Pathology and teaching laboratories need a microscope slide with a writing end. It carries a tissue section, smear or drop under a light microscope, with the specimen's number beside it. Each slide is used once, then filed or thrown away.

Slides are handled in thin gloves and by stainers, printers and scanners, so edges must not cut or snag. The number must stay legible through staining, and a thin film of liquid should not creep onto it. The user must be able to tell the specimen face from the back. Slides are stacked dry in boxes of fifty and pushed off one at a time.

On the microscope, a spring finger presses one corner with 1 to 2 N, at 45° to the sides, to seat the slide against a rear and a side stop. Any corner may meet the finger.

The maker is a laboratory-ware finisher working from bought flat stock. It has no melting or moulding plant, and nobody can work on slides singly at this volume.

| Item | Target or limit |
|---|---|
| Yearly volume | 50 million |
| Outline, ISO 8037-1 | 75 to 76 x 25 to 26 mm |
| Thickness anywhere | 1.2 mm at most |
| Clear thickness, for condensers | 0.9 to 1.1 mm |
| Rack slot, 1.5 x 26.3 mm | At least 0.3 mm total play each way |
| Light passed | At least 85% |
| Cover glass | Up to 24 x 50 mm, lying flat |
| Writing area | At least 22 x 17 mm |
| Writing load | 3 N, even across a 60 mm gap |
| Temperature | -80 to 121 °C, changed slowly, including autoclaving |
| Liquids | Water, ethanol, xylene |
| Push to part a dry stack | 1 N at most |

# The design

**What decides the design**

The holders, racks and condensers fix the envelope closely. What stays open is the plate's material, the edge, the corners, and how one end is made to take writing. Three cases matter most:

- Xylene and a 121 °C autoclave, which act on the plate and the writing surface.
- A 3 N pencil pressing while the slide bridges a 60 mm gap.
- A 2 N spring finger on a corner.

At 50 million a year and, say, 6,000 working hours, slides leave at about 2.3 a second. Every edge must therefore be one that straight passes can make.

**1. Glass plate, not clear plastic**

Polystyrene is light and clear, but xylene dissolves it and it softens below 121 °C. Glass withstands both.

Borosilicate glass would bear faster temperature changes, but the brief promises slow ones. I choose low-iron soda-lime glass, which has little colour of its own. At a refractive index of 1.517, each face reflects about 4.2%, so the plate passes 0.958² = 92%. That holds only if both broad faces stay smooth, so they keep the sheet's own finish and are never ground.

**2. One millimetre, without toughening**

The condenser asks for about 1 mm, and 1.0 ±0.05 mm sheet supplies it.

- Bending moment, taking the pencil at mid-gap: 3 N x 60 mm / 4 = 45 N·mm.
- Section modulus of the thinnest plate, 25.8 x 0.95 mm less its edge bevels: about 3.85 mm³.
- Stress: 45 / 3.85 = about 12 MPa, against roughly 45 MPa for annealed glass.

Plain annealed sheet is enough.

**3. An outline that leaves room for the grinding wheels**

A nominal 76 x 26 mm would put half of all normal scatter over the limit. I set 75.8 x 25.8 mm, which leaves 0.2 mm above and 0.8 mm below. In the rack slot this gives 26.3 - 25.8 = 0.5 mm of play across the width.

**4. Four clipped corners for the spring finger**

A square corner gives the finger a brittle point to push on, and it is the first thing to catch a glove. A 45° clip faces the finger squarely and shares its 2 N as 1.4 N toward each stop.

The legs are 2 mm, which makes a face 2.8 mm long. Legs of 5 mm would give the finger more room, but a 24 x 50 mm cover glass centred in the clear area would then overhang the clips. All four clips are equal, so any corner can meet the finger.

**5. Bevels with a land between them**

Scoring and breaking leaves sharp edges with small cracks, so the whole perimeter is ground. A fully rounded edge is smooth, but it meets stops and gripper jaws on a line.

I use a 0.2 mm bevel at 45° on both faces, all round and across the clips. A square land of 1.0 - 2 x 0.2 = 0.6 mm stays between them. Stops and jaws bear on the land, and the edges beside it open from 90° to 135°. Bevels of 0.5 mm would meet in the middle and leave no land.

**6. A printed writing field, not etched glass or a label**

- *Etched or blasted glass* takes pencil, but it turns nearly clear when wet and stands no higher than the rest of the face.
- *A paper label* gives good contrast, but xylene attacks its adhesive.
- *A printed coat* is opaque and can be rough, and its thickness makes a useful step.

The coat is a matte two-part epoxy ink with a mineral filler. The filler rubs graphite off a pencil.

**7. Where the field stops**

The border lies 20 mm from the end. The other three sides stop 0.1 mm inside the bevels, so that a small register error does not put ink on a slope. That holds only near the nominal size: a slide ground to 25.0 mm has a flat of 24.6 mm, narrower than the print. The grinding scatter and the screen's size must be settled together before release. As drawn, the print is 25.2 x 19.7 mm, with its two outer corners clipped.

The flat, clear face beyond it is 55.6 x 25.4 mm. A 50 mm cover glass has 5.6 mm to spare in length, and a 24 mm one has 1.4 mm in width. A 25 mm field would leave only 50.6 mm, and the cover glass would overhang the far clips.

**8. A step of 0.02 mm**

The raised field does two more jobs. Its border is there to check a thin film, and it props up one end of the slide above. The wedge of air keeps the clear faces from lying flat together and clinging.

The step has to stay low. In a box of fifty facing the same way, the fields add up to about 50 x 0.02 = 1 mm of lean. A 0.1 mm coat would make that 5 mm.

**Making**

1. Buy annealed sheet, 1.0 mm thick, and the ink.
2. Score both ways with a carbide wheel and break into 76.2 x 26.2 mm rectangles. This leaves 0.2 mm a side to grind.
3. Grind the four clips with wheels set at 45°.
4. Run the edges between formed, water-cooled diamond wheels that cut the land and both bevels in one holding. This needs straight edges and one bevel size throughout.
5. Wash in deionised water and dry in hot air. No recess holds water.
6. Screen print the field in a nest. It needs one flat face and one straight border.
7. Cure, with 30 minutes at 150 °C as the starting point for trials.

**Assembly**

There is one piece and nothing to join. After curing, slides are inspected, turned with all fields the same way and boxed in fifties.

**Check against the brief**

| Target | Verdict |
|---|---|
| 50 million a year | To be tested, on a dedicated edging line. A general grinder at an estimated 6 minutes a slide would need 5 million hours |
| Outline | Met: 75.8 x 25.8 mm, if grinding holds +0.2/-0.8 mm |
| Thickness anywhere | Met: 1.07 mm over the field on the thickest sheet |
| Clear thickness | Met: 0.95 to 1.05 mm |
| Rack slot | Met: at least 0.43 mm in thickness; 0.5 mm in width, and 0.3 mm at the widest allowed slide |
| Light passed | Met: about 92% |
| Cover glass | Met: 55.6 x 25.4 mm flat |
| Writing area | Met: 22 x 17 mm fits inside the print, clear of its clipped corners |
| Writing load | Met for the glass: about 12 MPa. Wear of the ink is to be tested |
| Temperature | To be tested, by an autoclave run and a freeze to -80 °C on each ink |
| Liquids | Glass suitable; ink to be tested by a xylene rub and a tape test, and the pencilled number's legibility by a full staining run, ethanol included |
| Parting a stack | To be tested; estimated at 0.3 N |
| Seating by the spring finger | To be tested on stages; a 1 N finger still gives 0.7 N toward each stop, against a weight of 0.05 N |
| Gloves and snagging | To be tested; the ground edges are opened to 135° |
| Film kept off the writing | To be tested |
| Telling the faces apart | To be tested with users |

**Weak spots, accepted or open**

- The slide must not be quenched. A sudden 100 K drop at the skin gives up to 70,000 MPa x 9 x 10⁻⁶ x 100 / 0.78 = about 80 MPa of tension, more than the glass bears.
- The border holds back only a thin film. About 28 µl spread over the whole clear face already stands 0.02 mm deep, and the field's other three sides are open. I don't count this as settled: if liquid reaches the writing in the test, the step must be raised, and the lean in the box worked out again.
- There is no lettering to show which face is up. The user has only the field to go by: matte and raised on top, glossy when seen through the glass from below. This is open until users have tried it; if they mistake the faces, a printed mark must be added.

design.py (build123d, millimetres) builds the pieces and their assembly, and ends with product, the parts list, where each made piece names the folder of its shop programs. Its other words: bodies: what moves as one, the first standing still; order: each copy with the way it comes from, and how far; yearly: how many are made in a year; spec: the ratings, loads, sizes and flows of such a product.

FILE: design.py
"""Microscope slide with a frosted writing end, clipped corners and ground 45 degree edges."""
from build123d import *

LENGTH = 75.8        # ISO 8037-1, 76 x 26 +0/-1, with room for grinding scatter: fits stage holders and slots
WIDTH = 25.8
THICKNESS = 1
CLIP = 2             # leg of each 45 degree corner clip
BEVEL = 0.2          # 45 degree bevel round both faces, with a land between
FIELD_LENGTH = 20    # matte writing field, printed on one end of the top face
FIELD_HEIGHT = 0.02  # the cured print stops a liquid film and spaces a stack
FIELD_MARGIN = 0.1   # bare flat between the print and the bevels, for the screen's register
CLEAR_LENGTH = LENGTH - FIELD_LENGTH
INK = "opaque matte two-part epoxy with mineral filler"  # the filler takes pencil


def make_slide():
    with BuildPart() as slide:
        # Glass plate with clipped corners and bevelled edges
        with BuildSketch() as outline:
            Rectangle(WIDTH, LENGTH)
            chamfer(outline.vertices(), CLIP)
        extrude(amount=THICKNESS)
        chamfer(slide.edges().filter_by(Plane.XY), BEVEL)
        # Writing field, on the flat inside the bevels: cured epoxy ink, drawn in one solid with the glass
        with BuildSketch(Plane.XY.offset(THICKNESS)):
            add(outline.sketch)
            offset(amount=-BEVEL - FIELD_MARGIN, kind=Kind.INTERSECTION)
            with Locations((0, CLEAR_LENGTH / 2)):
                Rectangle(WIDTH, FIELD_LENGTH, mode=Mode.INTERSECT)
        extrude(amount=FIELD_HEIGHT)
    return slide.part


if __name__ == "__main__":
    assembly = Compound(children=[
        Location((0, 0, 0)) * make_slide(),  # Slide-1
    ])

FIELD_MIDDLE = [0, CLEAR_LENGTH / 2, THICKNESS + FIELD_HEIGHT]
FIELD_EDGE = [WIDTH / 2, CLEAR_LENGTH / 2, THICKNESS / 2]  # where the long edges are pinched
WEIGHT = 0.05  # newtons

product = {
    "name": "Frosted-end microscope slide",
    "yearly": 50_000_000,
    # Low-iron glass; only the bare faces are clear, the field is opaque and the ground edges matte
    "pieces": {"Slide": {"folder": "slide", "material": "soda-lime glass", "finish": "clear", "ink": INK}},
    "bodies": {"slide": ["Slide-1"]},
    "order": [{"put": ["Slide-1"]}],
    "spec": {
        "size": [WIDTH, LENGTH, THICKNESS + FIELD_HEIGHT],
        "grams": 4.8,
        "mates": [["Slide-1", "slide"]],
        "wetted": ["Slide-1"],
        "meets": ["water", "ethanol", "xylene", "autoclave"],
        "range_c": [-80, 121],  # changed slowly
        "loads": [{"on": "Slide-1", "newtons": 3, "way": [0, 0, -1], "at": FIELD_MIDDLE}],  # a pencil
        "acts": [
            {"act": "push off the stack", "mate": "slide", "from": 0, "to": 15,
             "grip": "Slide-1", "at": FIELD_MIDDLE, "by": ["adhesion and friction on the slide below"],
             "curve": [[0, 0], [0.5, 0.3], [2, 0.1], [15, 0.1]], "source": "estimated"},
            {"act": "thin pick", "mate": "bench", "from": 0, "to": 30,
             "grip": "Slide-1", "at": FIELD_EDGE, "by": ["weight"],
             "curve": [[0, 0], [0.5, WEIGHT], [30, WEIGHT]], "source": "worked"},
            # The travel and force are the pencil's; the other hand keeps the slide flat on the bench by its long edges
            {"act": "write on the field", "mate": "pencil", "from": 0, "to": 15,
             "at": FIELD_MIDDLE, "hold": "Slide-1", "by": ["friction of the pencil on the field"],
             "curve": [[0, 0], [0.5, 0.5], [15, 0.5]], "source": "estimated"},
            {"act": "draw from a staining jar", "mate": "slide slot", "from": 0, "to": CLEAR_LENGTH,
             "grip": "Slide-1", "at": FIELD_EDGE, "by": ["weight", "friction in the slot"],
             "curve": [[0, 0], [0.5, 0.1], [CLEAR_LENGTH, WEIGHT]], "source": "estimated"},
            # In both stage acts the other hand holds the microscope's spring finger open
            {"act": "push into the stage holder", "mate": "microscope stage", "from": 0, "to": 20,
             "grip": "Slide-1", "at": FIELD_EDGE, "by": ["friction on the stage", "the holder's stops"],
             "curve": [[0, 0], [0.5, 0.02], [19.5, 0.02], [20, 1]], "source": "estimated"},
            {"act": "draw off the stage", "mate": "microscope stage", "from": 20, "to": 0,
             "grip": "Slide-1", "at": FIELD_EDGE, "by": ["friction on the stage"],
             "curve": [[20, 0], [19.5, 0.02], [0, 0.02]], "source": "worked"},
        ],
    },
}
